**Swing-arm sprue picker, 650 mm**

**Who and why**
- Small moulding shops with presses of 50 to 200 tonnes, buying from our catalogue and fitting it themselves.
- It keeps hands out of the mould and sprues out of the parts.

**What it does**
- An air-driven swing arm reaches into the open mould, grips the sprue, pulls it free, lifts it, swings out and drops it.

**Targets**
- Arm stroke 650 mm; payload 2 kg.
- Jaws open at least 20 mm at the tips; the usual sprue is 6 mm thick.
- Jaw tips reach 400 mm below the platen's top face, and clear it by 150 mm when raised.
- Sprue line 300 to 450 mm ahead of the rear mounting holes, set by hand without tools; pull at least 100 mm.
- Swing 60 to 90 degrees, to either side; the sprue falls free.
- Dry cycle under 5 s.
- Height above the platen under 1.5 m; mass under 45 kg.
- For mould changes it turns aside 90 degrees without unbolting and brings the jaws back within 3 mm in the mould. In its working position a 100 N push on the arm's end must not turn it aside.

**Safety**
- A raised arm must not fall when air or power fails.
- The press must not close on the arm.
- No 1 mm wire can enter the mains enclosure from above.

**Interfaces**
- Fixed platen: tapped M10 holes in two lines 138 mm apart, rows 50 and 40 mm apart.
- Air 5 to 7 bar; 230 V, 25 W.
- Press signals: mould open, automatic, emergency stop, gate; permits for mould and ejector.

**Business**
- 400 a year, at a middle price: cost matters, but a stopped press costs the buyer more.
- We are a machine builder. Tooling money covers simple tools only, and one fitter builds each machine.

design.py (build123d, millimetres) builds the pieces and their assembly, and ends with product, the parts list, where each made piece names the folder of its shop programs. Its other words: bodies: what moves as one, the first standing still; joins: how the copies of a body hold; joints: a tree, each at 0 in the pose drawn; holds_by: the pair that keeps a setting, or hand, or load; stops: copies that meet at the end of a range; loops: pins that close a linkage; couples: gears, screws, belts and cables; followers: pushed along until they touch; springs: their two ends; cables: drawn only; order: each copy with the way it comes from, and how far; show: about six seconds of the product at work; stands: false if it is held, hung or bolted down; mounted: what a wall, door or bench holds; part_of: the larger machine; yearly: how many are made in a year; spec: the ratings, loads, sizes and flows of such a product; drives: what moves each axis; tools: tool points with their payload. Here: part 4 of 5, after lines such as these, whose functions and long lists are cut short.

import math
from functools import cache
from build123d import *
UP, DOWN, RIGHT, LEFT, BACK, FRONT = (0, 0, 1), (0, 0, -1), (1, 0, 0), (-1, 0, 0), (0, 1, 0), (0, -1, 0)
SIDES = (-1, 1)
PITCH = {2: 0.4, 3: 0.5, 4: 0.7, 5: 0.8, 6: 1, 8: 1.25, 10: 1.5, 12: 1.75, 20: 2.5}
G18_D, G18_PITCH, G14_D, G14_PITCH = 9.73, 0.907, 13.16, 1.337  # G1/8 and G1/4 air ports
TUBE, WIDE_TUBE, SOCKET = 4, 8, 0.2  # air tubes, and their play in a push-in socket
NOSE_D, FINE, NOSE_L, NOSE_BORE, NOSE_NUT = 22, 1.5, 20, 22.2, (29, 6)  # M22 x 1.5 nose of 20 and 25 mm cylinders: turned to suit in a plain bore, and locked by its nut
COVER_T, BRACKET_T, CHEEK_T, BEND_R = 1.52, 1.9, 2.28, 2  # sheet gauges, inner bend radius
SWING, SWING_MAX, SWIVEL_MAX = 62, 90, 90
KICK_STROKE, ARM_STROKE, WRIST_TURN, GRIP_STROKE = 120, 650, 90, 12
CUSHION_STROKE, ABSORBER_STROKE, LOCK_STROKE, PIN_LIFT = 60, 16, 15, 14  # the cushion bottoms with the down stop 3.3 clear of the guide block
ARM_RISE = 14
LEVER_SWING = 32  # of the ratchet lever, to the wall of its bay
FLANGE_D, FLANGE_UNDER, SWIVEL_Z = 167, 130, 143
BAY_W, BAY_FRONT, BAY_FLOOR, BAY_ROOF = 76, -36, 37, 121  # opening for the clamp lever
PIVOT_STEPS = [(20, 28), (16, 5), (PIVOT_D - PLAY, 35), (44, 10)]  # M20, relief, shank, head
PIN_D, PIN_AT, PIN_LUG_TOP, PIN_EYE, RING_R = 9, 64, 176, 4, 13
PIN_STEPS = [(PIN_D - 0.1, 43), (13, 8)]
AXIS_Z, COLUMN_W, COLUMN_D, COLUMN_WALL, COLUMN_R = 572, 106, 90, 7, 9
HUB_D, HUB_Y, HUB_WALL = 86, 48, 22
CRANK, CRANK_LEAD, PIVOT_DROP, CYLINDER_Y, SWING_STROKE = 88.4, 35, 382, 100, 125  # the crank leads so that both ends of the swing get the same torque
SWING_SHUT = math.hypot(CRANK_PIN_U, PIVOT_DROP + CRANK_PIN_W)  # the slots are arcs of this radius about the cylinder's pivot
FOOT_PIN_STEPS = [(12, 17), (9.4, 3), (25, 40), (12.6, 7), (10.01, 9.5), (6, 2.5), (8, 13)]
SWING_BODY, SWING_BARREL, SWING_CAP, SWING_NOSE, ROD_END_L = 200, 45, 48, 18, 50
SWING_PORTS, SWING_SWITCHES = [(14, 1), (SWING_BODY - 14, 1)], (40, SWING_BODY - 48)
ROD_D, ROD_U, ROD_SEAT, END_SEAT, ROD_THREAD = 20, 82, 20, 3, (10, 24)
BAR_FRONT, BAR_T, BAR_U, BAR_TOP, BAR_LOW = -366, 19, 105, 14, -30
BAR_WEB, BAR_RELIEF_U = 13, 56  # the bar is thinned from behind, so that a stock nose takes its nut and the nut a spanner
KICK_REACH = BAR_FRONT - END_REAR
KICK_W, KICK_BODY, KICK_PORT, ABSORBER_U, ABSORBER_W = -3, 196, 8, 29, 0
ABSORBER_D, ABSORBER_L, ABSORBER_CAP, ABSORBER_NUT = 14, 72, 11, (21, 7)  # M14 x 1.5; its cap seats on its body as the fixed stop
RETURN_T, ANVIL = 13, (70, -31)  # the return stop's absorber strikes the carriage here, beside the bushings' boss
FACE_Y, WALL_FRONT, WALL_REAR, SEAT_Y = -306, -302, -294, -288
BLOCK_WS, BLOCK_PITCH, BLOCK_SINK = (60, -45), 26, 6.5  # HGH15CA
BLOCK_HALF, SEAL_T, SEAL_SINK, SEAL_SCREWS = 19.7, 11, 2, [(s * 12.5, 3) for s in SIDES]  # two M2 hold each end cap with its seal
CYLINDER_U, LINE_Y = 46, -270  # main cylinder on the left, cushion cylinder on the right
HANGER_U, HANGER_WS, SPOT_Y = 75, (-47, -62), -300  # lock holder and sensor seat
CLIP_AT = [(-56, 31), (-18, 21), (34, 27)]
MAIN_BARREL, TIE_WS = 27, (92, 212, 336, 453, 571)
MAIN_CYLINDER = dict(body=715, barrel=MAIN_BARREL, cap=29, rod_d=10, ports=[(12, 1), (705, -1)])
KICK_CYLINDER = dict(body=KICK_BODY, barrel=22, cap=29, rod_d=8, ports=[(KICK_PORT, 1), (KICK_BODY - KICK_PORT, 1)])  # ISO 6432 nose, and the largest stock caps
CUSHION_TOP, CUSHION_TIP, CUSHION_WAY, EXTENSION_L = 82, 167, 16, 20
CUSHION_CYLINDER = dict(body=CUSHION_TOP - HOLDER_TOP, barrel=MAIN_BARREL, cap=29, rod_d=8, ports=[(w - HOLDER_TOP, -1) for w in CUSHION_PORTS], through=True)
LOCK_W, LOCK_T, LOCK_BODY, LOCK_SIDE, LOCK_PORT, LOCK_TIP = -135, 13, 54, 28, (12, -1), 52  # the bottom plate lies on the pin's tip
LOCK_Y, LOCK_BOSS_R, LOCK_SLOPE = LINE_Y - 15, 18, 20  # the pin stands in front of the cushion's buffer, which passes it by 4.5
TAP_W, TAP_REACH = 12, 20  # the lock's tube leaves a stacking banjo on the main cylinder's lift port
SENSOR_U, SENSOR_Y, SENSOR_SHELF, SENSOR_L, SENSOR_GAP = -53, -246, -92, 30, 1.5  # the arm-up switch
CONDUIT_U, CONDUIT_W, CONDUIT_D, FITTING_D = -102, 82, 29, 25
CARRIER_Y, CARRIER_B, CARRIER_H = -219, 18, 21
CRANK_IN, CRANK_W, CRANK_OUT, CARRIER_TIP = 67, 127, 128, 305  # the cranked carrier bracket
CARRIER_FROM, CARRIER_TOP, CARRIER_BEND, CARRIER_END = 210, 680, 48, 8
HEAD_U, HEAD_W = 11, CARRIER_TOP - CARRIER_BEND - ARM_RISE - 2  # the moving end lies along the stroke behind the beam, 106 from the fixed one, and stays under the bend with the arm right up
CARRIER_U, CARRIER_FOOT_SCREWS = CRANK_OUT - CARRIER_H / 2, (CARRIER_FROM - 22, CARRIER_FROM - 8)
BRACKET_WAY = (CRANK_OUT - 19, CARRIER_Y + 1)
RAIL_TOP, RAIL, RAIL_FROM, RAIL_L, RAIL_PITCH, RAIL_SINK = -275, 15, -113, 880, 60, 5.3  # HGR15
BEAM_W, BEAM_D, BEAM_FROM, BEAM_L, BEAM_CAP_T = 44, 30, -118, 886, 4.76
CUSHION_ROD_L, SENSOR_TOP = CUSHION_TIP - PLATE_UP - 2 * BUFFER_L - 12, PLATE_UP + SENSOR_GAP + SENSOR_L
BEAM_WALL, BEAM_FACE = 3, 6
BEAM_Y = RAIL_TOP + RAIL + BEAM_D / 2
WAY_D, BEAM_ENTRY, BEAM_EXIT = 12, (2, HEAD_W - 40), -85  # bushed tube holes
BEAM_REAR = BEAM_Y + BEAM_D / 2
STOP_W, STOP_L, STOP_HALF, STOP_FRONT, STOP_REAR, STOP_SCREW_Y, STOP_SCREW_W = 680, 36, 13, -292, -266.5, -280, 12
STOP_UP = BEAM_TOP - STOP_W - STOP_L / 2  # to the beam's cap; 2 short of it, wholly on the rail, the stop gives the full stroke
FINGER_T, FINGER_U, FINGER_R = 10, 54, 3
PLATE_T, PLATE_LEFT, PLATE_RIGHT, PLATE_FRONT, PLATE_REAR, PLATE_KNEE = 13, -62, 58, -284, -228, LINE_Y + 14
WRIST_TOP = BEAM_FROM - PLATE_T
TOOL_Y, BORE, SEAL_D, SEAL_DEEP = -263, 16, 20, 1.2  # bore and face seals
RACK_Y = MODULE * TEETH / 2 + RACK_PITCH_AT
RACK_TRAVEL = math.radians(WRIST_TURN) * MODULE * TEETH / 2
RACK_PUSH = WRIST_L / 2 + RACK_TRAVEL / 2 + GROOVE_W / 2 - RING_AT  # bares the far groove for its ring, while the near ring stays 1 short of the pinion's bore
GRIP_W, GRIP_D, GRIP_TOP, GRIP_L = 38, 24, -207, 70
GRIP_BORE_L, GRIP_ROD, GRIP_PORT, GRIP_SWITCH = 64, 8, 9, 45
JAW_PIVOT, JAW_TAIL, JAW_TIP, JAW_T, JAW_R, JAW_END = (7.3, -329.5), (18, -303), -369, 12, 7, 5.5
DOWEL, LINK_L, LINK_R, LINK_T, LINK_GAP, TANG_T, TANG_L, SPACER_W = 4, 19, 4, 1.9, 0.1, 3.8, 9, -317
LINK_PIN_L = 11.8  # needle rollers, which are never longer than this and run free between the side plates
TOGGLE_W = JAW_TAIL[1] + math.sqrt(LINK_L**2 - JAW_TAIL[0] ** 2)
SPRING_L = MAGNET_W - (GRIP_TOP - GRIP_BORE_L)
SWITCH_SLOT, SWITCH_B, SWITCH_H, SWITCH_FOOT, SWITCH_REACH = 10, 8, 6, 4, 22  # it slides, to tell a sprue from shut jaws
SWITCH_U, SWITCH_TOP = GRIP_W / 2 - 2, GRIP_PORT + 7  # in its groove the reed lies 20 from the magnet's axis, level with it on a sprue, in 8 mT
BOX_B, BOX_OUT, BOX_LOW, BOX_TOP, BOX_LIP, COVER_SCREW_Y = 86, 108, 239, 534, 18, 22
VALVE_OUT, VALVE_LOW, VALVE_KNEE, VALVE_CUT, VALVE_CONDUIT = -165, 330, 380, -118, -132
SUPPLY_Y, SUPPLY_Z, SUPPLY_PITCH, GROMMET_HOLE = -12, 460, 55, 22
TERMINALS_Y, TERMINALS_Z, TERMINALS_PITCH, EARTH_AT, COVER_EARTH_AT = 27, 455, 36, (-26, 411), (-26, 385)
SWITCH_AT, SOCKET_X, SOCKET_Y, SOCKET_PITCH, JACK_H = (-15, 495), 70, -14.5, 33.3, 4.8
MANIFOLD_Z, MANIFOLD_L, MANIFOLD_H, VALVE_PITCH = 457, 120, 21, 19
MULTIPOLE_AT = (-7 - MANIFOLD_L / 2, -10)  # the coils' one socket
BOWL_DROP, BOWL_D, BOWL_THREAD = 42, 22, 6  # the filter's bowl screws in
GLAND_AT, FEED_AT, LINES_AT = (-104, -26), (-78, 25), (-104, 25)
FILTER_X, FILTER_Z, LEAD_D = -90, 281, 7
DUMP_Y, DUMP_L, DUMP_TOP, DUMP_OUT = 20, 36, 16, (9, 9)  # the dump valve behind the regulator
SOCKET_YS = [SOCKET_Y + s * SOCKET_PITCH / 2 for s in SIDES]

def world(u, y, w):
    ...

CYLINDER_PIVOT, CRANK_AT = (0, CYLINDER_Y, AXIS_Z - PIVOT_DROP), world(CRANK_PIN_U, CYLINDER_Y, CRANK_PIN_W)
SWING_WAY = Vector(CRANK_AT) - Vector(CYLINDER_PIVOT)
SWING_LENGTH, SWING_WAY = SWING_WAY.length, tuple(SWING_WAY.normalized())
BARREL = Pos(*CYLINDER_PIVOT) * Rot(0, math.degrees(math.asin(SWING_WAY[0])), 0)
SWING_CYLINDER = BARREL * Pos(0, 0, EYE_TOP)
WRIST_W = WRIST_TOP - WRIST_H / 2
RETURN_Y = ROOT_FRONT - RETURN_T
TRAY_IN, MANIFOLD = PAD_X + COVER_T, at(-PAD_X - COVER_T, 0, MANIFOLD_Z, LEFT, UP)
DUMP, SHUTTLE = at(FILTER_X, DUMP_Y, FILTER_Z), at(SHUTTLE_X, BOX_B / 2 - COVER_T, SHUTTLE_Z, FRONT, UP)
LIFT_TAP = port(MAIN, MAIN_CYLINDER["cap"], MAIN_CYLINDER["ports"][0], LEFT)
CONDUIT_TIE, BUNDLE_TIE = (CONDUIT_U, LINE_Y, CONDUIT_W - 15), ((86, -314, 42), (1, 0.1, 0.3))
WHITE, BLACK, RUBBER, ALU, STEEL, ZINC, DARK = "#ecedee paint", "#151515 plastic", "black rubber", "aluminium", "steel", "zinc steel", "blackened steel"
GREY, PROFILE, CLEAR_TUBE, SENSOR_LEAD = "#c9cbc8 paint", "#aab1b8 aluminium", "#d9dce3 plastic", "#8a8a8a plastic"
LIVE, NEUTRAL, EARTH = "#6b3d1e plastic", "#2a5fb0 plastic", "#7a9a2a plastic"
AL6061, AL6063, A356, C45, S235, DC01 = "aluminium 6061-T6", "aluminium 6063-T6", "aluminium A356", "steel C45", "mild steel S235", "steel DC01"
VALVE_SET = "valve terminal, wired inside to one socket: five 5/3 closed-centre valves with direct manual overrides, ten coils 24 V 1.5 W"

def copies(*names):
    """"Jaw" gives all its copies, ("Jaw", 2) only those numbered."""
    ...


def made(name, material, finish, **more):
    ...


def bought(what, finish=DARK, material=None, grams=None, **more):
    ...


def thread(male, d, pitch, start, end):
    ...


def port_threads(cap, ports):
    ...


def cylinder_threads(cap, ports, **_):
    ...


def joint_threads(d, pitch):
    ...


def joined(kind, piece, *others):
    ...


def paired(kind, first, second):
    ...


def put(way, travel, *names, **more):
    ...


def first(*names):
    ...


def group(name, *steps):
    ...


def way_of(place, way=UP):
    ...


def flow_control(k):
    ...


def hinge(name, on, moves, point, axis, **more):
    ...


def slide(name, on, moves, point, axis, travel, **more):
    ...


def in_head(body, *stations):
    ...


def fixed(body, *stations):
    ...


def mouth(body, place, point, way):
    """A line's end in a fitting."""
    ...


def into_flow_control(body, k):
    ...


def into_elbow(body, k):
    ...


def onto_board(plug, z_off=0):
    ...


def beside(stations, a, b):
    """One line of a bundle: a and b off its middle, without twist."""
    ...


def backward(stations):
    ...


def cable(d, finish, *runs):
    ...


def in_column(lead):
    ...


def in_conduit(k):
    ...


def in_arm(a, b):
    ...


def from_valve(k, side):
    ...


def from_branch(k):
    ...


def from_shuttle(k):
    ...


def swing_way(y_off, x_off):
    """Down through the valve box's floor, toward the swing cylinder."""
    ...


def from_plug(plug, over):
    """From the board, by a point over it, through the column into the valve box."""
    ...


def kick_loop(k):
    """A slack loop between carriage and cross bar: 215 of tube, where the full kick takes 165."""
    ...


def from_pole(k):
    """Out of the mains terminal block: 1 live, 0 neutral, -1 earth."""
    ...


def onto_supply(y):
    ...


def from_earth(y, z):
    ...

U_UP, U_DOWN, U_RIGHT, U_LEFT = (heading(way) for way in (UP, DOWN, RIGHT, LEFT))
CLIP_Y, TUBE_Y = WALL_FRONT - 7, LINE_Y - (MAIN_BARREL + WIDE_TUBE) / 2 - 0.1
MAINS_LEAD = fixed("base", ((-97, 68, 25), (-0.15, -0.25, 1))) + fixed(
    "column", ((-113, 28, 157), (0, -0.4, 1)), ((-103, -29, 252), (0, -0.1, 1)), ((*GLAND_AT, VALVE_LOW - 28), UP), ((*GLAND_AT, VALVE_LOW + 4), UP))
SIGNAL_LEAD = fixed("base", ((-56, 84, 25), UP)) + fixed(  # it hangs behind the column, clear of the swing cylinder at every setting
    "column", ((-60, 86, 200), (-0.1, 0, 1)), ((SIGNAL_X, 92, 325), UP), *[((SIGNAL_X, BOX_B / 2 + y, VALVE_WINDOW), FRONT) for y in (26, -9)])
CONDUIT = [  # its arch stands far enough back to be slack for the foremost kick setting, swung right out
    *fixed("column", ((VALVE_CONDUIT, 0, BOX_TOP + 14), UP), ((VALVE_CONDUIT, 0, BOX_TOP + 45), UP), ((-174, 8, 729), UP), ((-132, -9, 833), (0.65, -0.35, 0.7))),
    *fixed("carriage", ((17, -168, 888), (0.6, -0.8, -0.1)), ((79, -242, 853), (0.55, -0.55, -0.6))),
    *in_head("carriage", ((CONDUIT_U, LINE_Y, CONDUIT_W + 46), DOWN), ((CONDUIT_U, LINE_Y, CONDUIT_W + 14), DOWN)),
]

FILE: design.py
CONDUIT_RUN = fixed("column", ((VALVE_CONDUIT, 0, BOX_TOP - 16), UP)) + CONDUIT + in_head("carriage", ((CONDUIT_U, LINE_Y, CONDUIT_W - 14), DOWN))
CARRIER = [
    *in_head("carriage", ((CARRIER_U, CARRIER_Y, CARRIER_FROM + CARRIER_END), UP), ((CARRIER_U, CARRIER_Y, CARRIER_TIP), UP)),
    *in_head("carriage", *[((HEAD_U + CARRIER_BEND * (1 + u), CARRIER_Y, CARRIER_TOP + CARRIER_BEND * w), way) for u, w, way in ((1, -1, UP), (0, 0, LEFT), (-1, -1, DOWN))]),
    *in_head("arm", ((HEAD_U, CARRIER_Y, HEAD_W), DOWN)),
]
ARM_RUN = [  # across the carriage, through the carrier and down the beam; behind the bottom plate they would brush the foot
    CONDUIT_RUN[-1],
    *in_head("carriage", ((-104, -294, 43), (0, -1, -0.3)), ((-86, -314, 37), (1, -0.1, -0.2)), *[((u, CLIP_Y, w), RIGHT) for u, w in CLIP_AT], BUNDLE_TIE),
    *in_head("carriage", ((106, -293, 58), (0.2, 0.8, 0.5)), ((*BRACKET_WAY, CRANK_W - 8), UP), ((*BRACKET_WAY, CRANK_W + 8), UP), ((CARRIER_U - 1, CARRIER_Y, CARRIER_FROM - 2), UP)),
    *CARRIER,
    *in_head("arm", ((HEAD_U, CARRIER_Y, HEAD_W - CARRIER_END), DOWN), *[((BEAM_ENTRY[0], BEAM_REAR + y, BEAM_ENTRY[1]), FRONT) for y in (1, -BEAM_FACE)]),
    *in_head("arm", ((0, BEAM_Y - 3, BEAM_ENTRY[1] - 16), DOWN), ((-2, BEAM_Y, BEAM_EXIT + 18), DOWN)),
    *in_head("arm", ((BEAM_W / 2 - BEAM_FACE, BEAM_Y, BEAM_EXIT), RIGHT), ((BEAM_W / 2 + 3, BEAM_Y, BEAM_EXIT), RIGHT), ((48, PLATE_REAR - 7, BEAM_FROM + 2), DOWN), ((48, PLATE_REAR - 7, WRIST_TOP + 4), DOWN)),
]
SWITCH_LOOPS = [  # the swing switches' leads hang in loops, which are slack for the crank pin in either slot
    fixed("column", ((-100, 112, 250), (0.4, 0, -1))),
    fixed("column", ((-100, 100, 280), (0.3, 0.3, -1)), ((-60, 135, 290), UP)),
]
SWING_TUBE_LOOPS = [[], fixed("column", ((-135, 175, 335), (-0.4, 0.2, 1)))]  # so does the tube to the cylinder's upper port
UP_THE_VALVE_BOX = fixed("column", ((-155, -10, 430), UP))
GRIP_LEAD = [  # the grip switch's twin lead, between the places where its cores part; it hangs slack for the wrist's turn
    *from_plug("sprue", (89, 22, 378))[2:], *UP_THE_VALVE_BOX, *in_conduit(10), *in_arm(-1, -1), *in_head("arm", ((38, -238, GRIP_TOP + 15), (-0.2, -0.1, -1)), ((36, -240, -250), DOWN)),
    *in_head("gripper", ((31, TOOL_Y + 10, -272), (-0.5, -0.8, -0.3))),
]
LINKS = {"right outer link": 1, "right inner link": 1, "left outer link": -1, "left inner link": -1}  # and their sides
ARM_SET = STOP_W - FINGER_T / 2 - CUSHION_TIP + CUSHION_STROKE - 1
STOP_DOWN = CUSHION_TIP - ARM_RISE + FINGER_T / 2 - STOP_W  # lowered, the stop pushes the cushion's rod onto the bottom plate

product = {
    "name": "Swing-arm sprue picker, 650 mm",
    "yearly": 400,
    "part_of": "injection moulding machine",
    "stands": False,
    "mounted": copies("Pedestal", "Platen bolt"),
    "pieces": {
        **made("Pedestal", "cast iron", GREY),
        **made("Swivel disc", S235, DARK),
        **made("Pivot bolt", C45, DARK, threads=[thread(True, 20, PITCH[20], 0, PIVOT_STEPS[0][1])]),
        **made("Locating pin", C45, DARK),
        **made("Column", A356, GREY, threads=[thread(False, 12, PITCH[12], (0, HUB_Y, AXIS_Z - PIVOT_DROP), (0, HUB_Y - 23, AXIS_Z - PIVOT_DROP))]),
        **made("Swing shaft", C45, STEEL),
        **made("Bearing spacer", S235, STEEL),
        **made("End washer", C45, DARK),
        **made("Angle bracket", S235, ZINC),
        **made("Crank pin", C45, DARK),
        **made("Cylinder pin", C45, DARK, threads=[thread(True, 12, PITCH[12], 0, FOOT_PIN_STEPS[0][1])]),
        **made("Cylinder eye", AL6061, ALU),
        **made("Root bracket", AL6061, PROFILE),
        **made("Kick rod", "hardened shaft steel", STEEL),
        **made("Side profile", AL6063, PROFILE),
        **made("End plate", AL6061, WHITE),
        **made("Cross bar", AL6061, ALU, threads=[thread(False, ABSORBER_D, FINE, (ABSORBER_U, 0, ABSORBER_W), (ABSORBER_U, BAR_WEB, ABSORBER_W))]),
        **made("Return stop", AL6061, ALU, threads=[thread(False, ABSORBER_D, FINE, (ANVIL[0], 0, ANVIL[1]), (ANVIL[0], RETURN_T, ANVIL[1]))]),
        **made("Carriage", A356, WHITE),
        **made("Cylinder holder", AL6061, ALU),
        **made("Lock holder", AL6061, ALU),
        **made("Buffer collar", "brass C360", "brass"),
        **made("Sensor seat", DC01, WHITE),
        **made("Conduit bracket", DC01, WHITE),
        **made("Carrier bracket", DC01, WHITE),
        **made("Beam", AL6063, ALU),
        **made("Beam cap", S235, WHITE),
        **made("Down stop", C45, ZINC),
        **made("Stop clamp", AL6061, ALU),
        **made("Bottom plate", AL6061, ALU),
        **made("Wrist body", AL6061, "#1b1b1b aluminium"),
        **made("Wrist cover", AL6061, "#1b1b1b aluminium"),
        **made("Rack piston", C45, STEEL),
        **made("Pinion", C45, STEEL),
        **made("Gripper cap", AL6061, "#c2beb4 aluminium"),
        **made("Stub clamp", AL6061, "#c2beb4 aluminium"),
        **made("Gripper body", AL6061, "#c2beb4 aluminium"),
        **made("Gripper piston", "stainless steel 303", "stainless steel"),
        **made("Gripper spring", "spring steel", STEEL),
        **made("Side plate", S235, "#a8a284 zinc steel"),
        **made("Jaw", C45, STEEL),
        **made("Link", C45, DARK),
        **made("Control tray", DC01, GREY),
        **made("Control cover", DC01, GREY),
        **made("Valve tray", DC01, GREY),
        **made("Valve cover", DC01, GREY),
        **made("Control board", "FR4", "green plastic"),
        # Bearings and guides
        "Swing bearing outer": bought("ball bearing 6008-2Z, 40 x 68 x 15", STEEL, STEEL, 125),
        "Swing bearing inner": bought("ball bearing 6008-2Z, 40 x 68 x 15", STEEL, STEEL, 65),
        "Eye bearing outer": bought("BEARING 6800", STEEL), "Eye bearing inner": bought("BEARING 6800", STEEL),
        "Wrist bearing outer": bought("BEARING 6901", STEEL), "Wrist bearing inner": bought("BEARING 6901", STEEL),
        "Low wrist bearing outer": bought("BEARING 6801", STEEL), "Low wrist bearing inner": bought("BEARING 6801", STEEL),
        "Ball bushing": bought("linear ball bushing LM20UU, 20 x 32 x 42", DARK, STEEL, 87),
        "Rail": bought("profile rail HGR15 x 880", "#55585c steel", STEEL, 1280),
        "Rail block": bought("guide block HGH15CA", STEEL, STEEL, 160, threads=[
            *[thread(False, 4, PITCH[4], (i * BLOCK_PITCH / 2, SEAT_Y - RAIL_TOP, j * BLOCK_PITCH / 2), (i * BLOCK_PITCH / 2, SEAT_Y - RAIL_TOP + 6, j * BLOCK_PITCH / 2)) for i in SIDES for j in SIDES],
            *[thread(False, 2, PITCH[2], (u, y, s * BLOCK_HALF), (u, y, s * (BLOCK_HALF - 4))) for u, y in SEAL_SCREWS for s in SIDES]]),
        "Seal screw": bought("guide block HGH15CA", DARK, STEEL, threads=[thread(True, 2, PITCH[2], 0, -12)]),
        "Block seal": bought("guide block HGH15CA", "#1f6b57 plastic", "acetal (POM)", 10),
        "Rod end": bought("rod end bearing M12 x 1.25, bore 12", ZINC, STEEL, 90, threads=[thread(False, 12, 1.25, -ROD_END_L, 22 - ROD_END_L)]),
        "Rod end ball": bought("rod end bearing M12 x 1.25, bore 12", STEEL, STEEL, 25),
        # Air
        "Swing cylinder": bought("air cylinder 40 x 125, cushioned, magnetic, with an M10 rear stud", ALU, ALU, 560, threads=[thread(True, 10, PITCH[10], 0, -12), *port_threads(SWING_CAP, SWING_PORTS)]),
        "Swing rod": bought("air cylinder 40 x 125, cushioned, magnetic, with an M10 rear stud", "chrome", STEEL, 400, threads=[thread(True, 12, 1.25, 0, 22)]),
        "Kick cylinder": bought("air cylinder 20 x 120", "stainless steel", ALU, 170, threads=cylinder_threads(**KICK_CYLINDER)),
        "Kick piston rod": bought("air cylinder 20 x 120", "chrome", STEEL, 90, threads=[thread(True, 8, PITCH[8], 0, 20)]),
        "Main cylinder": bought("high-speed air cylinder 25 x 650, cushioned", "#e4e5e7 aluminium", ALU, 520, threads=cylinder_threads(**MAIN_CYLINDER)),
        "Main piston rod": bought("high-speed air cylinder 25 x 650, cushioned", "chrome", STEEL, 475, threads=[thread(True, 10, 1.25, 0, 22)]),
        "Cushion cylinder": bought("through-rod air cushion cylinder 25 x 60, rod 8, 10 bar", ALU, ALU, 190, threads=cylinder_threads(**CUSHION_CYLINDER)),
        "Cushion rod": bought("through-rod air cushion cylinder 25 x 60, rod 8, 10 bar", "chrome", STEEL, 110, threads=[thread(True, 8, PITCH[8], z, z + 10) for z in (0, CUSHION_ROD_L - 10)]),
        "Lock cylinder": bought("pin lock air cylinder 20 x 15, spring extended under 2.5 bar", "#85868a aluminium", ALU, 100, threads=cylinder_threads(LOCK_SIDE, [LOCK_PORT])),
        "Lock pin": bought("pin lock air cylinder 20 x 15, spring extended under 2.5 bar", STEEL, STEEL, 45, threads=[thread(True, 8, PITCH[8], 0, 4.5)]),
        "Lock knob": bought("pull knob M8", BLACK, "PA6", 6, threads=[thread(False, 8, PITCH[8], 0, 4.5)]),
        "Absorber": bought("shock absorber M14 x 1.5, stroke 16, 20 J, spring return, with fixed stop", DARK, STEEL, 70, threads=[thread(True, ABSORBER_D, FINE, 0, ABSORBER_L)]),
        "Absorber plunger": bought("shock absorber M14 x 1.5, stroke 16, 20 J, spring return, with fixed stop", DARK, STEEL, 10),
        "Floating joint": bought("floating joint M8", ZINC, STEEL, 45, threads=joint_threads(8, PITCH[8])),
        "Arm floating joint": bought("floating joint M10 x 1.25, 1 mm of offset", ZINC, STEEL, 70, threads=joint_threads(10, 1.25)),
        "Nose nut": bought("cylinder nose nut M22 x 1.5", DARK, STEEL, threads=[thread(False, NOSE_D, FINE, 0, NOSE_NUT[1])]),
        "Buffer": bought("urethane screw buffer M8, 95 Shore A", RUBBER, "rubber", 5, threads=[thread(True, 8, PITCH[8], 0, -5)]),
        "Flow control": bought("elbow flow control G1/8", "chrome", "brass", 15, threads=[thread(True, G18_D, G18_PITCH, 0, -5)]),
        "Flow elbow": bought("elbow flow control G1/8", BLACK, "PBT-GF30", 4),
        "Arm flow elbow": bought("elbow flow control G1/8", BLACK, "PBT-GF30", 6),
        "Port extension": bought("port extension G1/8 x 20", "chrome", "brass", 14, threads=[thread(True, G18_D, G18_PITCH, 0, -5), thread(False, G18_D, G18_PITCH, EXTENSION_L, EXTENSION_L - 6.5)]),
        "Lift tap": bought("stacking banjo G1/8, male and female, for 4 mm tube", "chrome", "brass", 14, threads=[thread(True, G18_D, G18_PITCH, 0, -5), thread(False, G18_D, G18_PITCH, EXTENSION_L, EXTENSION_L - 6.5)]),
        "Tap banjo": bought("stacking banjo G1/8, male and female, for 4 mm tube", BLACK, "PBT-GF30", 3),
        "Shuttle valve": bought("shuttle valve, 10 bar, push-in for 4 mm tube", "#c8c8c8 plastic", "PBT-GF30", 20),
        "Push-in elbow": bought("push-in elbow M5, 4 mm tube", "#c8c8c8 plastic", "PBT-GF30", 4, threads=[thread(True, 5, PITCH[5], 0, -4)]),
        "Wrist flow control": bought("meter-out elbow flow control M5, 4 mm tube", "#c8c8c8 plastic", "PBT-GF30", 7, threads=[thread(True, 5, PITCH[5], 0, -4)]),
        "Face seal": bought("ORING 17x1.5", RUBBER, "rubber NBR"), "Piston seal": bought("ORING 13x1.5", RUBBER, "rubber NBR"),
        "Manifold": bought(VALVE_SET, ALU, ALU, 280),
        **{name: bought(VALVE_SET, ALU, ALU, 60) for name in ("Valve", "Arm valve", "Grip valve")},
        "Valve coil": bought(VALVE_SET, BLACK, "PBT-GF30", 35),
        "Filter regulator": bought("filter-regulator G1/4, 10 bar, with check valve, gauge and bracket", BLACK, ALU, 330, threads=[thread(False, G14_D, G14_PITCH, (0, DUMP_Y, 0), (0, DUMP_Y - 10, 0)), thread(False, BOWL_D, FINE, -BOWL_DROP, BOWL_THREAD - BOWL_DROP)]),
        "Filter bowl": bought("filter-regulator G1/4, 10 bar, with check valve, gauge and bracket", "#3a4046 plastic", "PC", 25, threads=[thread(True, BOWL_D, FINE, 0, BOWL_THREAD)]),
        "Dump valve": bought("soft-start and dump valve G1/4, 3/2 normally closed, coil 24 V 1.5 W", BLACK, ALU, 200, threads=[thread(True, G14_D, G14_PITCH, 0, (0, -8, 0))]),
        # Electrics and their ways
        "Power supply": bought("enclosed power supply 230 V to 24 V 25 W, fused", ALU, ALU, 200, threads=[thread(False, 3, PITCH[3], (s * SUPPLY_PITCH / 2, 0, 0), (s * SUPPLY_PITCH / 2, 0, 6)) for s in SIDES]),
        "Mains terminal block": bought("three-way terminal block 250 V with a fuse 5 x 20 T1A in the live pole", "#e8e4d4 plastic", "PA6", 30),
        "Mains switch": bought("SWITCH rocker", "#8c1c18 plastic"),
        "Pendant socket": bought("D-sub 15 socket with threaded flange", "#33383a plastic", "PA6", 10, threads=[thread(False, 3, PITCH[3], (0, y - SOCKET_Y, 0), (0, y - SOCKET_Y, 4)) for y in SOCKET_YS]),
        "Socket screw": bought("D-sub jack screw M3", "chrome", "brass", threads=[thread(True, 3, PITCH[3], 0, -5.5), thread(False, 3, PITCH[3], JACK_H, JACK_H - 4)]),
        "Pendant plug": bought("D-sub 15 plug with hood and thumb screws", "#33383a plastic", "PA6", 25, threads=[thread(True, 3, PITCH[3], (0, y - SOCKET_Y, 0), (0, y - SOCKET_Y, 3)) for y in SOCKET_YS]),
        "Earth lug": bought("ring terminal M4", "brass", "copper"),
        "Swing switch": bought("reed switch 24 V for a band", BLACK, "PA6"),
        "Switch band": bought("switch band clip for a 40 mm cylinder", STEEL, "stainless spring steel 301", flexible=True),
        "Grip switch": bought("reed switch 24 V with a slotted foot", "#d8d8d8 plastic", "PA6", 6),
        "Piston magnet": bought("neodymium ring magnet N42, 15 x 8 x 5, axial", "chrome", STEEL, 5),
        "Proximity switch": bought("inductive proximity switch M8 x 1, 24 V PNP, 4 mm on all metals", "chrome", "brass", 12, threads=[thread(True, 8, 1, 0, SENSOR_L)]),
        "Carrier foot": bought("fixed end of a cable carrier 16 x 12, R48", BLACK, "PA6"),
        "Carrier head": bought("side-mounted moving end of a cable carrier 16 x 12, R48", BLACK, "PA6"),
        "Conduit fitting": bought("conduit fitting M25 x 1.5 for 28.5 corrugated conduit", BLACK, "PA6", 25, threads=[thread(True, FITTING_D, FINE, 0, -11)]),
        "Fitting nut": bought("polyamide locknut M25 x 1.5", BLACK, "PA6", 4, threads=[thread(False, FITTING_D, FINE, 0, 6)]),
        "Gland": bought("GLAND M16", BLACK),
        "Gland nut": bought("polyamide locknut M16 x 1.5", BLACK, "PA6", 2, threads=[thread(False, 16, FINE, 0, 5)]),
        "Grommet": bought("rubber grommet 22", RUBBER, "rubber", 2),
        "Lead bush": bought("rubber sleeve grommet 12", RUBBER, "rubber", 1),
        **{name: bought(f"cable tie 4.8 x {length}", BLACK, "PA6", 1, flexible=True) for name, length in (("Cable tie", 160), ("Conduit tie", 140), ("Bundle tie", 120))},
        "Tube clip": bought("push-mount cable tie 4.8", BLACK, "PA6", 1, flexible=True),
        # Handles
        "Ratchet lever": bought("ratchet clamp lever M20", DARK, STEEL, 620, threads=[thread(False, 20, PITCH[20], 0, 24)]),
        "Clamp lever": bought("adjustable clamp lever M6 x 25", "#f0703c paint", "zinc", 45),
        "Lever stud": bought("adjustable clamp lever M6 x 25", DARK, STEEL, 17, threads=[thread(True, 6, PITCH[6], 0, -25)]),
        "Pull ring": bought("split key ring 28", STEEL, "spring steel"),
        "Eyebolt": bought("eyebolt DIN 580 M8", ZINC, STEEL, 50, threads=[thread(True, 8, PITCH[8], 0, -13)]),
        # Fasteners
        "Shaft nut": bought("bearing locknut KM8, M40 x 1.5", STEEL, STEEL, 85, threads=[thread(False, 40, FINE, 0, 9)]),
        "Tab washer": bought("lock washer MB8", STEEL, STEEL),
        "Swing circlip": bought("circlip DIN 472 68", DARK, "spring steel", 17, flexible=True),
        "Eye circlip": bought("circlip DIN 472 19", DARK, "spring steel", flexible=True),
        "Pinion circlip": bought("circlip DIN 471 12", DARK, "spring steel", flexible=True),
        "Pivot key": bought("parallel key DIN 6885 A 8 x 7 x 14", STEEL, STEEL), "Root key": bought("parallel key DIN 6885 AB 8 x 7 x 22", STEEL, STEEL),
        "Crank key": bought("parallel key DIN 6885 AB 8 x 7 x 16", STEEL, STEEL),
        "Bushing washer": bought("wide washer ISO 7093 M4", ZINC, STEEL),
        "Eye spacer": bought("spacer sleeve M8, 12 x 4", ZINC, STEEL),
        "Link pin": bought(f"hardened needle roller DIN 5402 {DOWEL} x {LINK_PIN_L}", STEEL, STEEL), "Jaw pin": bought("hardened dowel pin ISO 8734 4 x 18", STEEL, STEEL),
        "Platen bolt": bought("ISO4762 M10x30", hosted=True),
        **{name: bought(size) for size, names in {
            "ISO4762 M10x20": ["Flange screw"], "ISO4762 M6x35": ["Profile screw"], "ISO4762 M5x50": ["Wrist screw"], "ISO4762 M6x25": ["Stop screw"], "ISO4762 M5x25": ["Holder screw"],
            "ISO4762 M5x20": ["Plate screw"], "ISO4762 M4x25": ["Manifold screw", "Stub screw"], "ISO4762 M4x16": ["Block screw", "Rail screw"],
            "ISO4762 M4x12": ["Gripper screw"], "ISO4762 M3x8": ["Switch screw"], "ISO10642 M10x25": ["Shaft screw"], "ISO10642 M10x30": ["Rod screw"],
            "ISO7380 M5x10": ["Bracket screw", "Tray screw", "Filter screw"], "ISO7380 M4x12": ["Wrist cover screw"], "ISO7380 M4x8": ["Bushing screw", "Cover screw", "Carrier foot screw", "Terminal screw"],
            "ISO7380 M4x16": ["Shuttle screw"], "ISO7380 M4x10": ["Carrier head screw"], "ISO7380 M4x6": ["Earth screw"], "ISO7380 M3x25": ["Side plate screw"], "ISO7380 M3x6": ["Board screw", "Supply screw"],
            "ISO4035 M14x1.5": ["Absorber nut"]}.items() for name in names},

        **{name: bought(size, ZINC) for size, names in {
            "ISO7380 M5x16": ["Cap screw"], "ISO4032 M12": ["Slot nut"], "ISO10511 M3": ["Side plate nut"], "ISO7040 M10": ["Crank nut"], "ISO7040 M8": ["Eye nut"],
            "ISO4035 M12x1.25": ["Swing rod nut"], "ISO4035 M10x1.25": ["Main rod nut"], "ISO4035 M8": ["Kick rod nut"], "ISO4035 M8x1": ["Sensor nut"],
            "ISO7089 M20": ["Clamp washer"], "ISO7089 M12": ["Slot washer"], "ISO7089 M10": ["Crank washer"], "ISO2338 6x16": ["Profile dowel"],
            "ISO2338 8x16": ["Swivel dowel"], "ISO2338 4x12": ["Wrist dowel"], "CLINCH M4": ["Control tray nut", "Valve tray nut", "Shuttle nut", "Carrier nut"], "STUD M4x10": ["Earth stud"], "ISO10511 M4": ["Earth nut"], "STANDOFF M3x8": ["Standoff"]}.items() for name in names},
    },
    "bodies": {
        "base": copies("Pedestal", "Platen bolt", "Pivot bolt", "Pivot key", "Clamp washer", "Swivel dowel"),
        "clamp lever": copies("Ratchet lever"),
        "column": copies(
            "Swivel disc", "Column", "Flange screw", "Swing bearing outer", "Swing circlip", "Cylinder pin", "Eye bearing inner", "Eye spacer", "Eye nut", "Control tray", "Control cover",
            "Valve tray", "Valve cover", "Tray screw", "Control tray nut", "Valve tray nut", "Cover screw", "Grommet", "Standoff", "Control board", "Board screw", "Power supply",
            "Supply screw", "Mains terminal block", "Terminal screw", "Earth lug", "Earth screw", "Earth stud", "Earth nut", "Pendant socket", "Socket screw", "Pendant plug", "Mains switch",
            "Manifold", "Valve", "Arm valve", "Grip valve", "Valve coil", "Manifold screw", "Shuttle valve", "Shuttle screw", "Shuttle nut", "Gland", "Gland nut",
            "Filter regulator", "Filter bowl", "Dump valve", "Filter screw", ("Conduit fitting", 2), ("Fitting nut", 2)),
        "locating pin": copies("Locating pin", "Pull ring"),
        "swing barrel": copies("Cylinder eye", "Eye bearing outer", "Eye circlip", "Swing cylinder", "Swing switch", "Switch band", ("Flow control", 1, 2), ("Flow elbow", 1, 2)),
        "swing rod": copies("Swing rod", "Swing rod nut", "Rod end"),
        "frame": copies(
            "Swing shaft", "Swing bearing inner", "Bearing spacer", "Tab washer", "Shaft nut", "Root key", "Crank key", "Angle bracket", "End washer", "Shaft screw",
            "Crank pin", "Slot washer", "Slot nut", "Rod end ball", "Crank washer", "Crank nut",
            "Root bracket", "Eyebolt", "Kick rod", "Rod screw", "Side profile", "Profile screw", "Profile dowel", "End plate"),
        "return stop": copies("Return stop", ("Absorber", 2), ("Absorber nut", 2), ("Lever stud", 3), ("Clamp lever", 3)),
        "cross bar": copies("Cross bar", ("Lever stud", 1, 2), ("Clamp lever", 1, 2), "Kick cylinder", ("Nose nut", 4), ("Absorber", 1), ("Absorber nut", 1), ("Flow control", 3, 4), ("Flow elbow", 3, 4)),
        "absorber plunger": copies(("Absorber plunger", 1)), "return plunger": copies(("Absorber plunger", 2)),
        "carriage": copies(
            "Carriage", "Ball bushing", "Bushing washer", "Bushing screw", "Rail block", "Block seal", "Seal screw", "Block screw", "Kick piston rod", "Kick rod nut", "Floating joint",
            "Cylinder holder", "Lock holder", "Holder screw", "Main cylinder", "Cable tie", "Cushion cylinder", "Port extension", "Lock cylinder", "Sensor seat", "Proximity switch",
            "Sensor nut", "Conduit bracket", "Carrier bracket", "Bracket screw", ("Conduit fitting", 1), ("Fitting nut", 1), "Tube clip", "Carrier foot", "Carrier nut", "Carrier foot screw", ("Lead bush", 1),
            ("Flow control", 5, 6, 7, 8, 9), ("Flow elbow", 5, 6, 7), "Arm flow elbow", ("Nose nut", 1, 2, 3), "Lift tap", "Tap banjo", "Conduit tie", "Bundle tie"),
        "cushion rod": copies("Cushion rod", "Buffer collar", "Buffer"),
        "lock pin": copies("Lock pin", "Lock knob"),
        "arm": copies(
            "Beam", "Rail", "Rail screw", "Beam cap", "Cap screw", "Carrier head", "Carrier head screw", ("Lead bush", 2, 3), "Bottom plate", "Plate screw", "Main piston rod", "Main rod nut", "Wrist body", "Wrist screw",
            "Arm floating joint", "Wrist dowel", "Wrist cover", "Wrist cover screw", ("Face seal", 1, 2), "Wrist bearing outer", "Low wrist bearing outer", "Wrist flow control"),
        "down stop": copies("Down stop", "Stop clamp", "Stop screw"),
        "rack": copies("Rack piston", ("Piston seal", 1, 2)),
        "gripper": copies(
            "Pinion", "Wrist bearing inner", "Low wrist bearing inner", "Pinion circlip", "Gripper cap", "Stub clamp", "Stub screw", "Gripper screw", "Gripper body", ("Face seal", 3), "Gripper spring", "Side plate",
            "Side plate screw", "Side plate nut", "Jaw pin", "Grip switch", "Switch screw", "Push-in elbow"),
        "gripper piston": copies("Gripper piston", ("Piston seal", 3), "Piston magnet", ("Link pin", 3)),
        "right jaw": copies(("Jaw", 1), ("Link pin", 1)), "left jaw": copies(("Jaw", 2), ("Link pin", 2)),
        **{link: copies(("Link", k)) for k, link in enumerate(LINKS, 1)},
    },
    "joins": [
        *joined("linked", "Locating pin", "Pull ring"), *joined("press", "Pedestal", "Swivel dowel"),
        *joined("press", "Column", "Swing bearing outer"), *joined("snap", "Column", "Swing circlip"), *joined("press", "Swing shaft", "Swing bearing inner"),
        *joined("press", "Cylinder eye", "Eye bearing outer"), *joined("snap", "Cylinder eye", "Eye circlip"), *joined("press", "Cylinder pin", "Eye bearing inner"),
        *joined("clamp", "Swing cylinder", "Switch band"), *paired("clamp", "Switch band", "Swing switch"), *joined("press", "End plate", "Profile dowel"),
        *joined("snap", "Carriage", "Tube clip"), *joined("tie", "Main cylinder", "Cable tie"),
        *joined("press", "Carrier bracket", "Carrier nut", ("Lead bush", 1)), *joined("press", "Beam", ("Lead bush", 2, 3)),
        *joined("press", "Wrist body", "Wrist bearing outer", "Low wrist bearing outer", "Wrist dowel"),
        *joined("press", "Pinion", "Wrist bearing inner", "Low wrist bearing inner"), *joined("snap", "Pinion", "Pinion circlip"),
        *joined("clamp", "Pinion", "Stub clamp"), *joined("glue", "Gripper piston", "Piston magnet"), *joined("press", "Gripper piston", ("Link pin", 3)), *paired("press", "Link pin", "Jaw"),
        *joined("press", ("Side plate", 1), "Jaw pin"), *joined("press", ("Side plate", 2), "Jaw pin"),
        *joined("press", "Control tray", "Control tray nut", "Standoff"), *joined("press", "Valve tray", "Valve tray nut", "Shuttle nut"),
        *joined("snap", "Control tray", ("Grommet", 1)), *joined("snap", "Valve tray", ("Grommet", 2, 3, 4)), *joined("snap", "Control cover", "Mains switch"),
        *joined("press", "Control cover", "Earth stud"),
    ],
    "joints": [
        {"name": "clamp", "type": "screw", "on": "base", "moves": "clamp lever", "at": [0, 0, BAY_ROOF], "axis": list(DOWN), "pitch": PITCH[20], "range": [0, LEVER_SWING], "holds_by": ["Ratchet lever-1", "Clamp washer-1"]},
        hinge("swivel", "base", "column", (0, 0, SWIVEL_Z), UP, range=[0, SWIVEL_MAX], after={"clamp": LEVER_SWING, "locating pin": PIN_LIFT}, holds_by=["Swivel disc-1", "Pivot bolt-1"]),
        slide("locating pin", "column", "locating pin", (0, -PIN_AT, PIN_LUG_TOP), UP, (0, PIN_STEPS[0][1]), comes_out=True),
        hinge("swing", "column", "frame", (0, 0, AXIS_Z), BACK, range=[-SWING, SWING_MAX - SWING]),
        hinge("swing barrel", "column", "swing barrel", CYLINDER_PIVOT, BACK, range=[-11, 4]),
        slide("swing rod", "swing barrel", "swing rod", CRANK_AT, SWING_WAY, (SWING_SHUT - SWING_LENGTH - 0.5, SWING_SHUT + SWING_STROKE + 0.5 - SWING_LENGTH)),
        slide("return setting", "frame", "return stop", world(ROD_U, RETURN_Y, 0), FRONT, (0, KICK_STROKE + KICK_REACH), after={"kick setting": KICK_REACH}, holds_by=["Return stop-1", "Kick rod-2"]),
        slide("kick setting", "frame", "cross bar", world(0, BAR_FRONT, 0), FRONT, (-KICK_STROKE, KICK_REACH), holds_by=["Cross bar-1", "Kick rod-1"]),
        slide("kick", "cross bar", "carriage", world(0, FACE_Y, 0), BACK, (0, KICK_STROKE)),
        slide("absorber", "cross bar", "absorber plunger", world(ABSORBER_U, FACE_Y, ABSORBER_W), BACK, (0, ABSORBER_STROKE)),
        slide("return absorber", "return stop", "return plunger", world(ANVIL[0], RETURN_Y, ANVIL[1]), BACK, (0, ABSORBER_STROKE)),
        slide("lock", "carriage", "lock pin", world(HANGER_U, LOCK_Y, LOCK_W), U_RIGHT, (0, LOCK_STROKE)),
        slide("arm", "carriage", "arm", world(0, RAIL_TOP, 0), U_DOWN, (-ARM_RISE, ARM_STROKE - ARM_RISE), after={"lock": LOCK_STROKE, "stop setting": STOP_UP}),
        slide("stop setting", "arm", "down stop", world(0, RAIL_TOP, STOP_W), U_UP, (STOP_DOWN, STOP_UP), holds_by=["Stop clamp-1", "Rail-1"]),
        slide("cushion", "carriage", "cushion rod", world(CYLINDER_U, LINE_Y, CUSHION_TOP), U_DOWN, (0, CUSHION_STROKE)),
        hinge("wrist", "arm", "gripper", world(0, TOOL_Y, WRIST_W), U_UP, range=[0, WRIST_TURN]),
        slide("rack", "arm", "rack", world(0, TOOL_Y + RACK_Y, WRIST_W), U_LEFT, (0, RACK_TRAVEL)),
        slide("grip", "gripper", "gripper piston", world(0, TOOL_Y, TOGGLE_W), U_UP, (0, GRIP_STROKE)),
        *[hinge(f"{hand} jaw", "gripper", f"{hand} jaw", world(s * JAW_PIVOT[0], TOOL_Y, JAW_PIVOT[1]), (0, -s, 0), range=[0, 16.6]) for s, hand in zip(SIDES, ("left", "right"))],
        *[hinge(link, "gripper piston", link, world(0, TOOL_Y, TOGGLE_W), (0, s, 0), range=[0, 40]) for link, s in LINKS.items()],
    ],
    "loops": [
        {"between": ["swing rod", "frame"], "at": CRANK_AT, "axis": list(BACK)},
        *[{"between": [link, f"{link.split()[0]} jaw"], "at": world(s * JAW_TAIL[0], TOOL_Y, JAW_TAIL[1]), "axis": list(BACK)} for link, s in LINKS.items()],
    ],
    "stops": [
        *[{"joint": "swivel", "at": end, "between": ["Swivel disc-1", "Swivel dowel-1"]} for end in (0, SWIVEL_MAX)],
        {"joint": "locating pin", "at": 0, "between": ["Locating pin-1", "Column-1"]},
        {"joint": "return setting", "at": 0, "between": ["Return stop-1", "Root bracket-1"]},
        {"joint": "return setting", "at": KICK_STROKE + KICK_REACH, "between": ["Absorber plunger-2", "Carriage-1"]},
        {"joint": "kick setting", "at": -KICK_STROKE, "between": ["Carriage-1", "Absorber plunger-2"]},
        {"joint": "kick setting", "at": KICK_REACH, "between": ["Cross bar-1", "End plate-1"]},
        {"joint": "stop setting", "at": STOP_DOWN, "between": ["Buffer-2", "Bottom plate-1"]},
        {"joint": "stop setting", "at": STOP_UP, "between": ["Down stop-1", "Beam cap-1"]},
    ],
    "couples": [{"follows": "wrist", "drive": "rack", "ratio": WRIST_TURN / RACK_TRAVEL, "between": ["Pinion-1", "Rack piston-1"]}],
    "followers": [
        {"joint": "absorber", "between": ["Absorber plunger-1", "Carriage-1"], "toward": 1},
        {"joint": "return absorber", "between": ["Absorber plunger-2", "Carriage-1"], "toward": -1},
        {"joint": "cushion", "between": ["Buffer-1", "Down stop-1"], "toward": -1},  # it has no spring: it stays down until the bottom plate brings it up
    ],
    "springs": [{"copy": "Gripper spring-1", "from": ["gripper", world(0, TOOL_Y, GRIP_TOP - GRIP_BORE_L)], "to": ["gripper piston", world(0, TOOL_Y, GRIP_TOP - GRIP_BORE_L + SPRING_L)]}],
    # At 6 bar. Swing: 754 N on a lever of 62 to 88; it swings back with 39 N m or more, and only with the arm up, which asks 16.
    # Kick: 158 N in, 188 N out; at each end an absorber takes 4.3 J (10.6 kg at 0.5 m/s, and the push) with about 340 N.
    # Arm: 247 N up, 294 N down. Wrist: 121 N on a pitch radius of 9. Gripper: 121 N less the spring, 58 N on a 6 mm sprue.
    "drives": [
        {"joint": "swing", "by": ["Swing cylinder-1", "Swing rod-1"], "rated": 46, "peak": 66, "speed": 90},
        {"joint": "kick", "by": ["Kick cylinder-1", "Kick piston rod-1"], "rated": 158, "peak": 188, "speed": 500},
        {"joint": "arm", "by": ["Main cylinder-1", "Main piston rod-1"], "rated": 247, "peak": 294, "speed": 1500},
        {"joint": "lock", "by": ["Lock cylinder-1", "Lock pin-1"], "rated": 80, "peak": 90, "speed": 200},  # 158 N less its spring; the air in the arm's lift room draws it
        {"joint": "rack", "by": ["Wrist body-1", "Rack piston-1"], "rated": 110, "peak": 121, "speed": 47},
        {"joint": "grip", "by": ["Gripper body-1", "Gripper piston-1"], "rated": 76, "peak": 93, "speed": 120},
    ],
    "tools": [{"on": "Jaw-1", "at": world(0, TOOL_Y, JAW_TIP + 8), "payload_kg": 2}],
    # Air, 5 to 7 bar: hose -> check valve -> filter-regulator -> soft-start and dump valve -> manifold. Valves, from below: swing, arm, kick, gripper, wrist.
    #   Without current all five spring to a closed centre: each axis stands on its trapped air, the jaws keep their load, and air that comes back moves nothing.
    #   The dump valve vents the manifold, on which nothing else hangs; a valve's override lets the trapped air out.
    #   The lock hangs on the main cylinder's lift room, inside its flow control, so only air that holds the arm can draw the pin: it is drawn from 3 bar,
    #   and out again at 2.5, while the loaded arm needs 1.7. Going down, the room keeps 5 bar of back pressure until the plate has passed the pin.
    #   At each start the coils of arm up, kick back and the swing's own side are on while the soft start fills those rooms, so that the first strokes have back pressure.
    #   The arm then rises off the pin, and only there closes the arm-up switch, which the controller awaits before it lowers or swings.
    #   Every axis but the gripper meters out through two flow controls. The wrist's coils are wired to the swing's.
    #   Cushion, 441 mm2: its upper room hangs on the lift line, its lower room, by a shuttle valve, on whichever of the arm's two lines is higher.
    #   So at rest it never pushes the arm down. It meets the falling arm with 265 N, and lands 7 kg from 1.5 m/s at 0.3 m/s and 9 bar (1.2 kN on the down stop);
    #   going up both rooms hold the lift air, and it brakes through its throttle to 0.4 m/s.
    # 230 V, 0.3 A: lead -> gland -> terminal block (T1A) -> mains switch -> supply; neutral to the supply; earth to the tray's screw, the supply, its 0 V and the cover's stud.
    # 24 V, 1.1 A: supply -> board J1 (1 A fuse). 5 V, 0.2 A: the board's 1 A step-down module, which loses 0.25 W, for controller, buzzer and pendant.
    # Stop chain: 24 V -> pendant's stop button (J5) -> press's emergency stop and gate (J4) -> K3, which holds itself once the start key is pressed -> RUN.
    #   RUN feeds the dump valve (J10), all coils and both permits, and the controller reads it. The stop button's second contact lies in the press's own chain.
    # Ten coils, 63 mA each and five at a time, on eight outputs: a BC817 with its diode -> J2 -> one 11-core lead -> the manifold's socket.
    # Swung in, swung out, arm up, sprue held: each lead has its own plug (J3, J7, J8, J9) -> optocoupler and filter -> controller.
    # Press, by its own 12-core lead to J4: mould open and automatic come in by optocouplers. K2 permits the ejector; K1 permits the mould in series with K4,
    #   which only the arm-up or the swung-out switch can pull in. The controller checks each cycle that both have opened.
    "cables": [
        cable(CONDUIT_D, BLACK, CONDUIT),  # it is corrugated
        cable(CARRIER_H - 1, BLACK, CARRIER),
        # Mains
        cable(LEAD_D, RUBBER, MAINS_LEAD, in_column("mains"), fixed("column", ((79, 18, 418), (0.1, 0.8, 0.6)), ((79, TERMINALS_Y + 4, TERMINALS_Z - 13), UP))),
        cable(2, LIVE, from_pole(1), fixed("column", ((96, 4, 482), (0, -1, 0.5)), ((94, SWITCH_AT[0] + 2.4, SWITCH_AT[1] + 3), FRONT))),
        cable(2, LIVE, fixed("column", ((94, SWITCH_AT[0], SWITCH_AT[1] - 3.9), DOWN), ((95, 4, 445), DOWN)), onto_supply(18)),
        cable(2, NEUTRAL, from_pole(0), fixed("column", ((98, 4, 440), (0, -0.7, -0.7))), onto_supply(10)),
        cable(2, EARTH, from_earth(4, 0), fixed("column", ((95, -4, 418), (0.2, 0.7, 0.7))), backward(from_pole(-1))),
        cable(2, EARTH, from_earth(0, 4), fixed("column", ((89, -16, 419), (0, 0.6, 0.8))), onto_supply(2)),
        cable(2, EARTH, from_earth(-4, 0), fixed("column", ((86, -34, 402), (0.5, 0, -0.8)), ((BOX_OUT - COVER_T - 1, COVER_EARTH_AT[0] - 4, COVER_EARTH_AT[1]), RIGHT))),
        cable(2, EARTH, from_earth(-3, 3), fixed("column", ((89, -35, 419), (0, 0.2, 1))), onto_supply(-21)),
        # 24 V: each lead has all its cores, and each core its own contact
        cable(3, "#b02020 plastic", backward(onto_supply(-14)), fixed("column", ((94, -22, 405), DOWN)), onto_board("supply")),
        cable(5, RUBBER, fixed("column", ((SOCKET_X, SOCKET_Y, BOX_LOW + COVER_T + 9), UP), ((93, -7, 268), (0.3, 0, 1))), onto_board("pendant")),
        cable(LEAD_D, RUBBER, SIGNAL_LEAD, backward(from_plug("press", (99, -18, 365)))),
        cable(5.5, RUBBER, from_plug("valves", (95, 0, 398)), *[mouth("column", MANIFOLD, (*MULTIPOLE_AT, MANIFOLD_H + z), DOWN) for z in (7, 6)]),
        cable(2.5, RUBBER, from_plug("dump", (88, -6, 400)), swing_way(-3, 0), mouth("column", DUMP, (-6, DUMP_L + 20, 0), FRONT)),
        *[cable(2.5, RUBBER, from_plug(plug, (98 - 3 * k, 22, 378)), swing_way(-3, 6 * k - 3), SWITCH_LOOPS[k], mouth("swing barrel", SWING_CYLINDER, (-SWING_BARREL / 2 - 5, 0, SWING_SWITCHES[k] - 9), UP))
          for k, plug in enumerate(("swung in", "swung out"))],
        cable(3, RUBBER, from_plug("arm up", (92, 22, 378)), UP_THE_VALVE_BOX, in_conduit(9),
              in_head("carriage", ((-82, -240, 38), (0.5, 0.8, -0.2)), ((-57, -228, 0), DOWN), ((-60, -236, -40), DOWN), *[((SENSOR_U, SENSOR_Y, SENSOR_TOP + w), DOWN) for w in (7, 0)])),
        *[cable(1.6, SENSOR_LEAD, backward(onto_board("sprue", z_off=1.25 * s)), beside(GRIP_LEAD, s, 0),
                in_head("gripper", ((SWITCH_U + SWITCH_H / 2, TOOL_Y + 2 * s, GRIP_TOP - GRIP_SWITCH - SWITCH_SLOT), UP))) for s in SIDES],
        # Air: the hose, the manifold's feed, swing, arm, kick, cushion, lock, wrist, gripper
        cable(WIDE_TUBE, RUBBER, fixed("base", ((-104, 64, 25), (-0.2, -0.25, 1))),
              fixed("column", ((-123, 25, 142), (0, -0.35, 1)), ((-93, -27, 229), (0.3, -0.15, 1)), ((FILTER_X, -28, FILTER_Z - 20), UP), ((FILTER_X, -28, FILTER_Z - 6), UP))),
        cable(WIDE_TUBE, CLEAR_TUBE, *[mouth("column", DUMP, (*DUMP_OUT, DUMP_TOP + z), UP) for z in (-2, 9)], fixed("column", ((*FEED_AT, VALVE_LOW), UP)),
              *[mouth("column", MANIFOLD, (x - MANIFOLD_L / 2, 9, 13), RIGHT) for x in (-11, 2)]),
        *[cable(TUBE, CLEAR_TUBE, from_valve(0, s), fixed("column", ((-130, 24 + 4 * s, 392), DOWN)), swing_way(3, 3 * s), SWING_TUBE_LOOPS[k - 1], into_flow_control("swing barrel", k)) for k, s in enumerate(SIDES, 1)],
        cable(WIDE_TUBE, CLEAR_TUBE, from_valve(1, -1), fixed("column", ((-140, -6, 468), UP)), in_conduit(0),
              in_head("carriage", ((-56, -286, 47), (0.8, -0.3, 1)), ((-CYLINDER_U, TUBE_Y, TIE_WS[0] - 5), UP), ((-CYLINDER_U, TUBE_Y, TIE_WS[-1] + 5), UP)), into_flow_control("carriage", 9)),
        cable(WIDE_TUBE, CLEAR_TUBE, from_valve(1, 1), fixed("column", ((-140, 6, 468), UP)), in_conduit(1), in_head("carriage", ((-72, -243, 33), (1, 0.8, -0.1))), into_flow_control("carriage", 8)),
        *[cable(TUBE, CLEAR_TUBE, from_valve(2, s), in_conduit(k - 1), kick_loop(k), into_flow_control("cross bar", k)) for k, s in enumerate(SIDES, 3)],
        cable(TUBE, CLEAR_TUBE, from_branch(0), fixed("column", ((-138, 16, 468), UP)), in_conduit(4),
              in_head("carriage", ((-110, -296, 52), FRONT), ((-80, -320, 42), RIGHT), ((20, -320, 16), RIGHT)), into_flow_control("carriage", 5)),
        cable(TUBE, CLEAR_TUBE, from_branch(1), backward(from_shuttle(0))),
        cable(TUBE, CLEAR_TUBE, from_branch(2), fixed("column", ((-148, 8, 424), BACK)), backward(from_shuttle(1))),
        cable(TUBE, CLEAR_TUBE, from_shuttle(2), fixed("column", ((-140.5, 21, 504.5), (0.2, -1, 0))), in_conduit(5), in_head("carriage", ((-102, -296, 40), FRONT), ((-42, -315, 4), (1, 0, -1))), into_flow_control("carriage", 6)),
        cable(TUBE, CLEAR_TUBE, *[mouth("carriage", LIFT_TAP, (TAP_REACH + x, 0, TAP_W / 2), RIGHT) for x in (-11, 1)],
              in_head("carriage", ((-94, -272, -38), FRONT), ((-94, -296, -48), (0, -1, -0.6)), ((-62, -313, -76), RIGHT), ((64, -313, -76), RIGHT)), into_flow_control("carriage", 7)),
        cable(TUBE, CLEAR_TUBE, from_valve(4, -1), in_conduit(6), in_arm(-1, 1),
              in_head("arm", ((28, PLATE_REAR - 4, WRIST_TOP - 16), LEFT), ((-40, PLATE_REAR - 4, WRIST_TOP - 16), LEFT), ((-72, -242, WRIST_W - 15), DOWN)), into_elbow("arm", 1)),
        cable(TUBE, CLEAR_TUBE, from_valve(4, 1), in_conduit(7), in_arm(1, 1), in_head("arm", ((64, PLATE_REAR - 6, WRIST_W - 16), DOWN)), into_elbow("arm", 2)),
        cable(TUBE, CLEAR_TUBE, from_valve(3, 1), in_conduit(8), in_arm(1, -1),  # it hangs in a loop, which is slack for the wrist's turn
              in_head("arm", ((32, PLATE_REAR - 3, GRIP_TOP + 12), DOWN), ((30, PLATE_REAR - 5, GRIP_TOP - 30), DOWN)), into_elbow("gripper", 3)),
    ],
    # Every thread that has no lock nut or lock washer, and isn't a setting, goes in with thread locker
    "order": [
        first("Pedestal"),
        put(UP, 40, "Platen bolt", "Swivel dowel"),
        group("swivel", first("Swivel disc"), put(UP, 80, "Pivot bolt"), put(RIGHT, 15, "Pivot key")),
        put(UP, 70, "@swivel"),
        put(None, 0, "Clamp washer", path=[[0, 0, -36], [0, 120, 0]]),
        put(None, 0, "Ratchet lever", path=[[0, 0, -32], [0, 120, 0]]),
        put(UP, 30, "Column"),
        put(UP, 25, "Flange screw"),
        group("pin", first("Locating pin"), put(None, 0, "Pull ring", in_place="opened")),
        put(UP, 50, "@pin"),
        put(FRONT, 110, ("Swing bearing outer", 2), ("Swing bearing inner", 2)),
        group("shaft", first("Swing shaft"), put(BACK, 130, ("Swing bearing outer", 1), ("Swing bearing inner", 1)), put(BACK, 110, "Bearing spacer")),
        put(FRONT, 130, "@shaft"),
        put(FRONT, 50, "Swing circlip"),
        put(BACK, 40, "Tab washer"),
        put(BACK, 40, "Shaft nut"),
        put(U_DOWN, 12, "Root key", "Crank key"),
        group("crank", first("Angle bracket"), put(BACK, 35, "Crank pin"), put(FRONT, 20, "Slot washer"), put(FRONT, 20, "Slot nut")),
        put(BACK, 25, "@crank"),
        put(BACK, 15, ("End washer", 2)),
        put(BACK, 30, ("Shaft screw", 2)),
        put(BACK, 30, "Cylinder pin"),
        group(
            "swing drive", first("Cylinder eye"), *[put(BACK, 20, ("Eye bearing outer", k), ("Eye bearing inner", k)) for k in (1, 2)], put(BACK, 10, "Eye circlip"),
            put(SWING_WAY, 20, "Swing cylinder", "Swing rod"), put(SWING_WAY, 30, "Swing rod nut"), put(SWING_WAY, 25, "Rod end", "Rod end ball"),
            put(None, 0, "Switch band", in_place="opened"), put(way_of(BARREL, LEFT), 10, "Swing switch"), flow_control(1), flow_control(2)),
        put(BACK, 45, "@swing drive"),
        put(BACK, 20, "Eye spacer", "Crank washer"),
        put(BACK, 20, "Eye nut", "Crank nut"),
        group(
            "control box", first("Control tray"), put(LEFT, 6, "Control tray nut"), put(LEFT, 12, "Standoff"), put(LEFT, 8, ("Grommet", 1)),
            put(UP, 15, "Pendant socket"), put(DOWN, 10, "Socket screw"), put(RIGHT, 60, "Power supply"), put(LEFT, 10, "Supply screw")),
        put(RIGHT, 30, "@control box"),
        put(RIGHT, 15, ("Tray screw", 1, 2, 3, 4)),
        put(RIGHT, 60, "Control board", "Mains terminal block", ("Earth lug", 1)),
        put(RIGHT, 60, "Board screw", "Terminal screw", "Earth screw"),
        group("control lid", first("Control cover"), put(RIGHT, 25, "Mains switch", "Earth stud"), put(LEFT, 12, ("Earth lug", 2)), put(LEFT, 12, "Earth nut")),
        put(RIGHT, 60, "@control lid"),
        put(RIGHT, 12, ("Cover screw", 1, 2, 3, 4)),
        put(DOWN, 12, "Pendant plug"),
        group(
            "valve box", first("Valve tray"), put(RIGHT, 6, "Valve tray nut"), put(RIGHT, 8, ("Grommet", 2)), put(DOWN, 8, ("Grommet", 3, 4)), put(DOWN, 12, ("Gland", 1)), put(UP, 10, ("Gland nut", 1)),
            put(BACK, 6, "Shuttle nut"), put(BACK, 12, ("Gland", 2)), put(FRONT, 10, ("Gland nut", 2)), put(UP, 15, ("Conduit fitting", 2)), put(DOWN, 12, ("Fitting nut", 2))),
        put(LEFT, 30, "@valve box"),
        put(LEFT, 15, ("Tray screw", 5, 6, 7, 8)),
        put(None, 0, "Manifold", "Valve", "Arm valve", "Grip valve", "Valve coil", path=[[-6, 0, 0], [0, -90, 0]]),
        put(LEFT, 115, "Manifold screw"),
        put(FRONT, 90, "Shuttle valve"),
        put(FRONT, 90, "Shuttle screw"),
        put(LEFT, 120, "Valve cover"),
        put(LEFT, 12, ("Cover screw", 5, 6, 7, 8)),
        group("air unit", first("Filter regulator", "Filter bowl"), put(BACK, 12, "Dump valve")),
        put(BACK, 90, "@air unit"),
        put(LEFT, 12, "Filter screw"),
        group(
            "kick frame", first("Root bracket"), put(FRONT, 30, "Kick rod"), put(BACK, 35, ("Rod screw", 1, 2)), put(FRONT, 10, "Side profile"), put(BACK, 45, "Profile screw"), put(U_UP, 15, "Eyebolt")),
        put(FRONT, 40, "@kick frame"),
        put(FRONT, 15, ("End washer", 1)),
        put(FRONT, 30, ("Shaft screw", 1)),
        group("return", first("Return stop"), put(FRONT, 20, ("Absorber", 2), ("Absorber plunger", 2)), put(FRONT, 95, ("Absorber nut", 2)), put(U_UP, 30, ("Lever stud", 3), ("Clamp lever", 3))),
        put(FRONT, 560, "@return"),
        group(
            "gripper", first("Gripper body"), put(U_UP, 70, "Gripper spring"),
            group("piston", first("Gripper piston"), put(U_UP, 12, ("Piston seal", 3)), put(U_DOWN, 65, "Piston magnet")),
            put(U_UP, 100, "@piston"), put(FRONT, 20, ("Link pin", 3)), put(U_UP, 5, ("Face seal", 3)), put(U_UP, 10, "Gripper cap"), put(U_UP, 15, "Gripper screw"),
            put(BACK, 15, ("Link", 2)), put(BACK, 15, ("Link", 3)),
            group("rear plate", first(("Side plate", 2)), put(FRONT, 20, "Jaw pin")), put(BACK, 25, "@rear plate"),
            group("left jaw", first(("Jaw", 2)), put(BACK, 12, ("Link pin", 2))), put(FRONT, 25, "@left jaw"),
            group("right jaw", first(("Jaw", 1)), put(FRONT, 12, ("Link pin", 1))), put(FRONT, 25, "@right jaw"),
            put(FRONT, 15, ("Link", 4)), put(FRONT, 15, ("Link", 1)), put(FRONT, 15, ("Side plate", 1)), put(FRONT, 30, "Side plate screw"), put(BACK, 10, "Side plate nut"),
            put(U_RIGHT, 10, "Grip switch"), put(U_RIGHT, 15, "Switch screw"), put(U_RIGHT, 10, "Push-in elbow")),
        group(
            "wrist", first("Wrist body"), put(U_UP, 50, "Low wrist bearing outer", "Low wrist bearing inner"), put(U_UP, 12, "Wrist dowel"),
            group("rack", first("Rack piston"), put(U_RIGHT, 10, ("Piston seal", 2))), put(U_RIGHT, 60, "@rack"),
            # The rack is pushed through until its far groove stands out, and back with the ring on it: neither ring crosses the pinion's bore
            put(U_LEFT, 30, ("Piston seal", 1), aside={copy: [RACK_PUSH * v for v in U_LEFT] for copy in copies("Rack piston", ("Piston seal", 2))}),
            put(U_UP, 70, "Pinion"), put(U_UP, 15, "Wrist bearing outer", "Wrist bearing inner"), put(U_UP, 8, "Pinion circlip"),
            *[step for k, way in ((1, U_LEFT), (2, U_RIGHT)) for step in (
                put(way, 5, ("Face seal", k)), put(way, 10, ("Wrist cover", k)), put(way, 15, ("Wrist cover screw", *range(4 * k - 3, 4 * k + 1))), put(way, 10, ("Wrist flow control", k)))]),
        group(
            "arm", first("Beam"), put(FRONT, 20, "Rail"), put(FRONT, 25, "Rail screw"), put(BACK, 10, ("Lead bush", 2)), put(U_RIGHT, 10, ("Lead bush", 3)),
            put(U_DOWN, 10, "Bottom plate"), put(U_DOWN, 30, "Plate screw"), put(U_UP, 15, "Arm floating joint"), put(U_DOWN, 10, "@wrist"), put(U_DOWN, 60, "Wrist screw"),
            put(U_DOWN, 25, "@gripper"), put(FRONT, 10, "Stub clamp"), put(FRONT, 30, "Stub screw")),
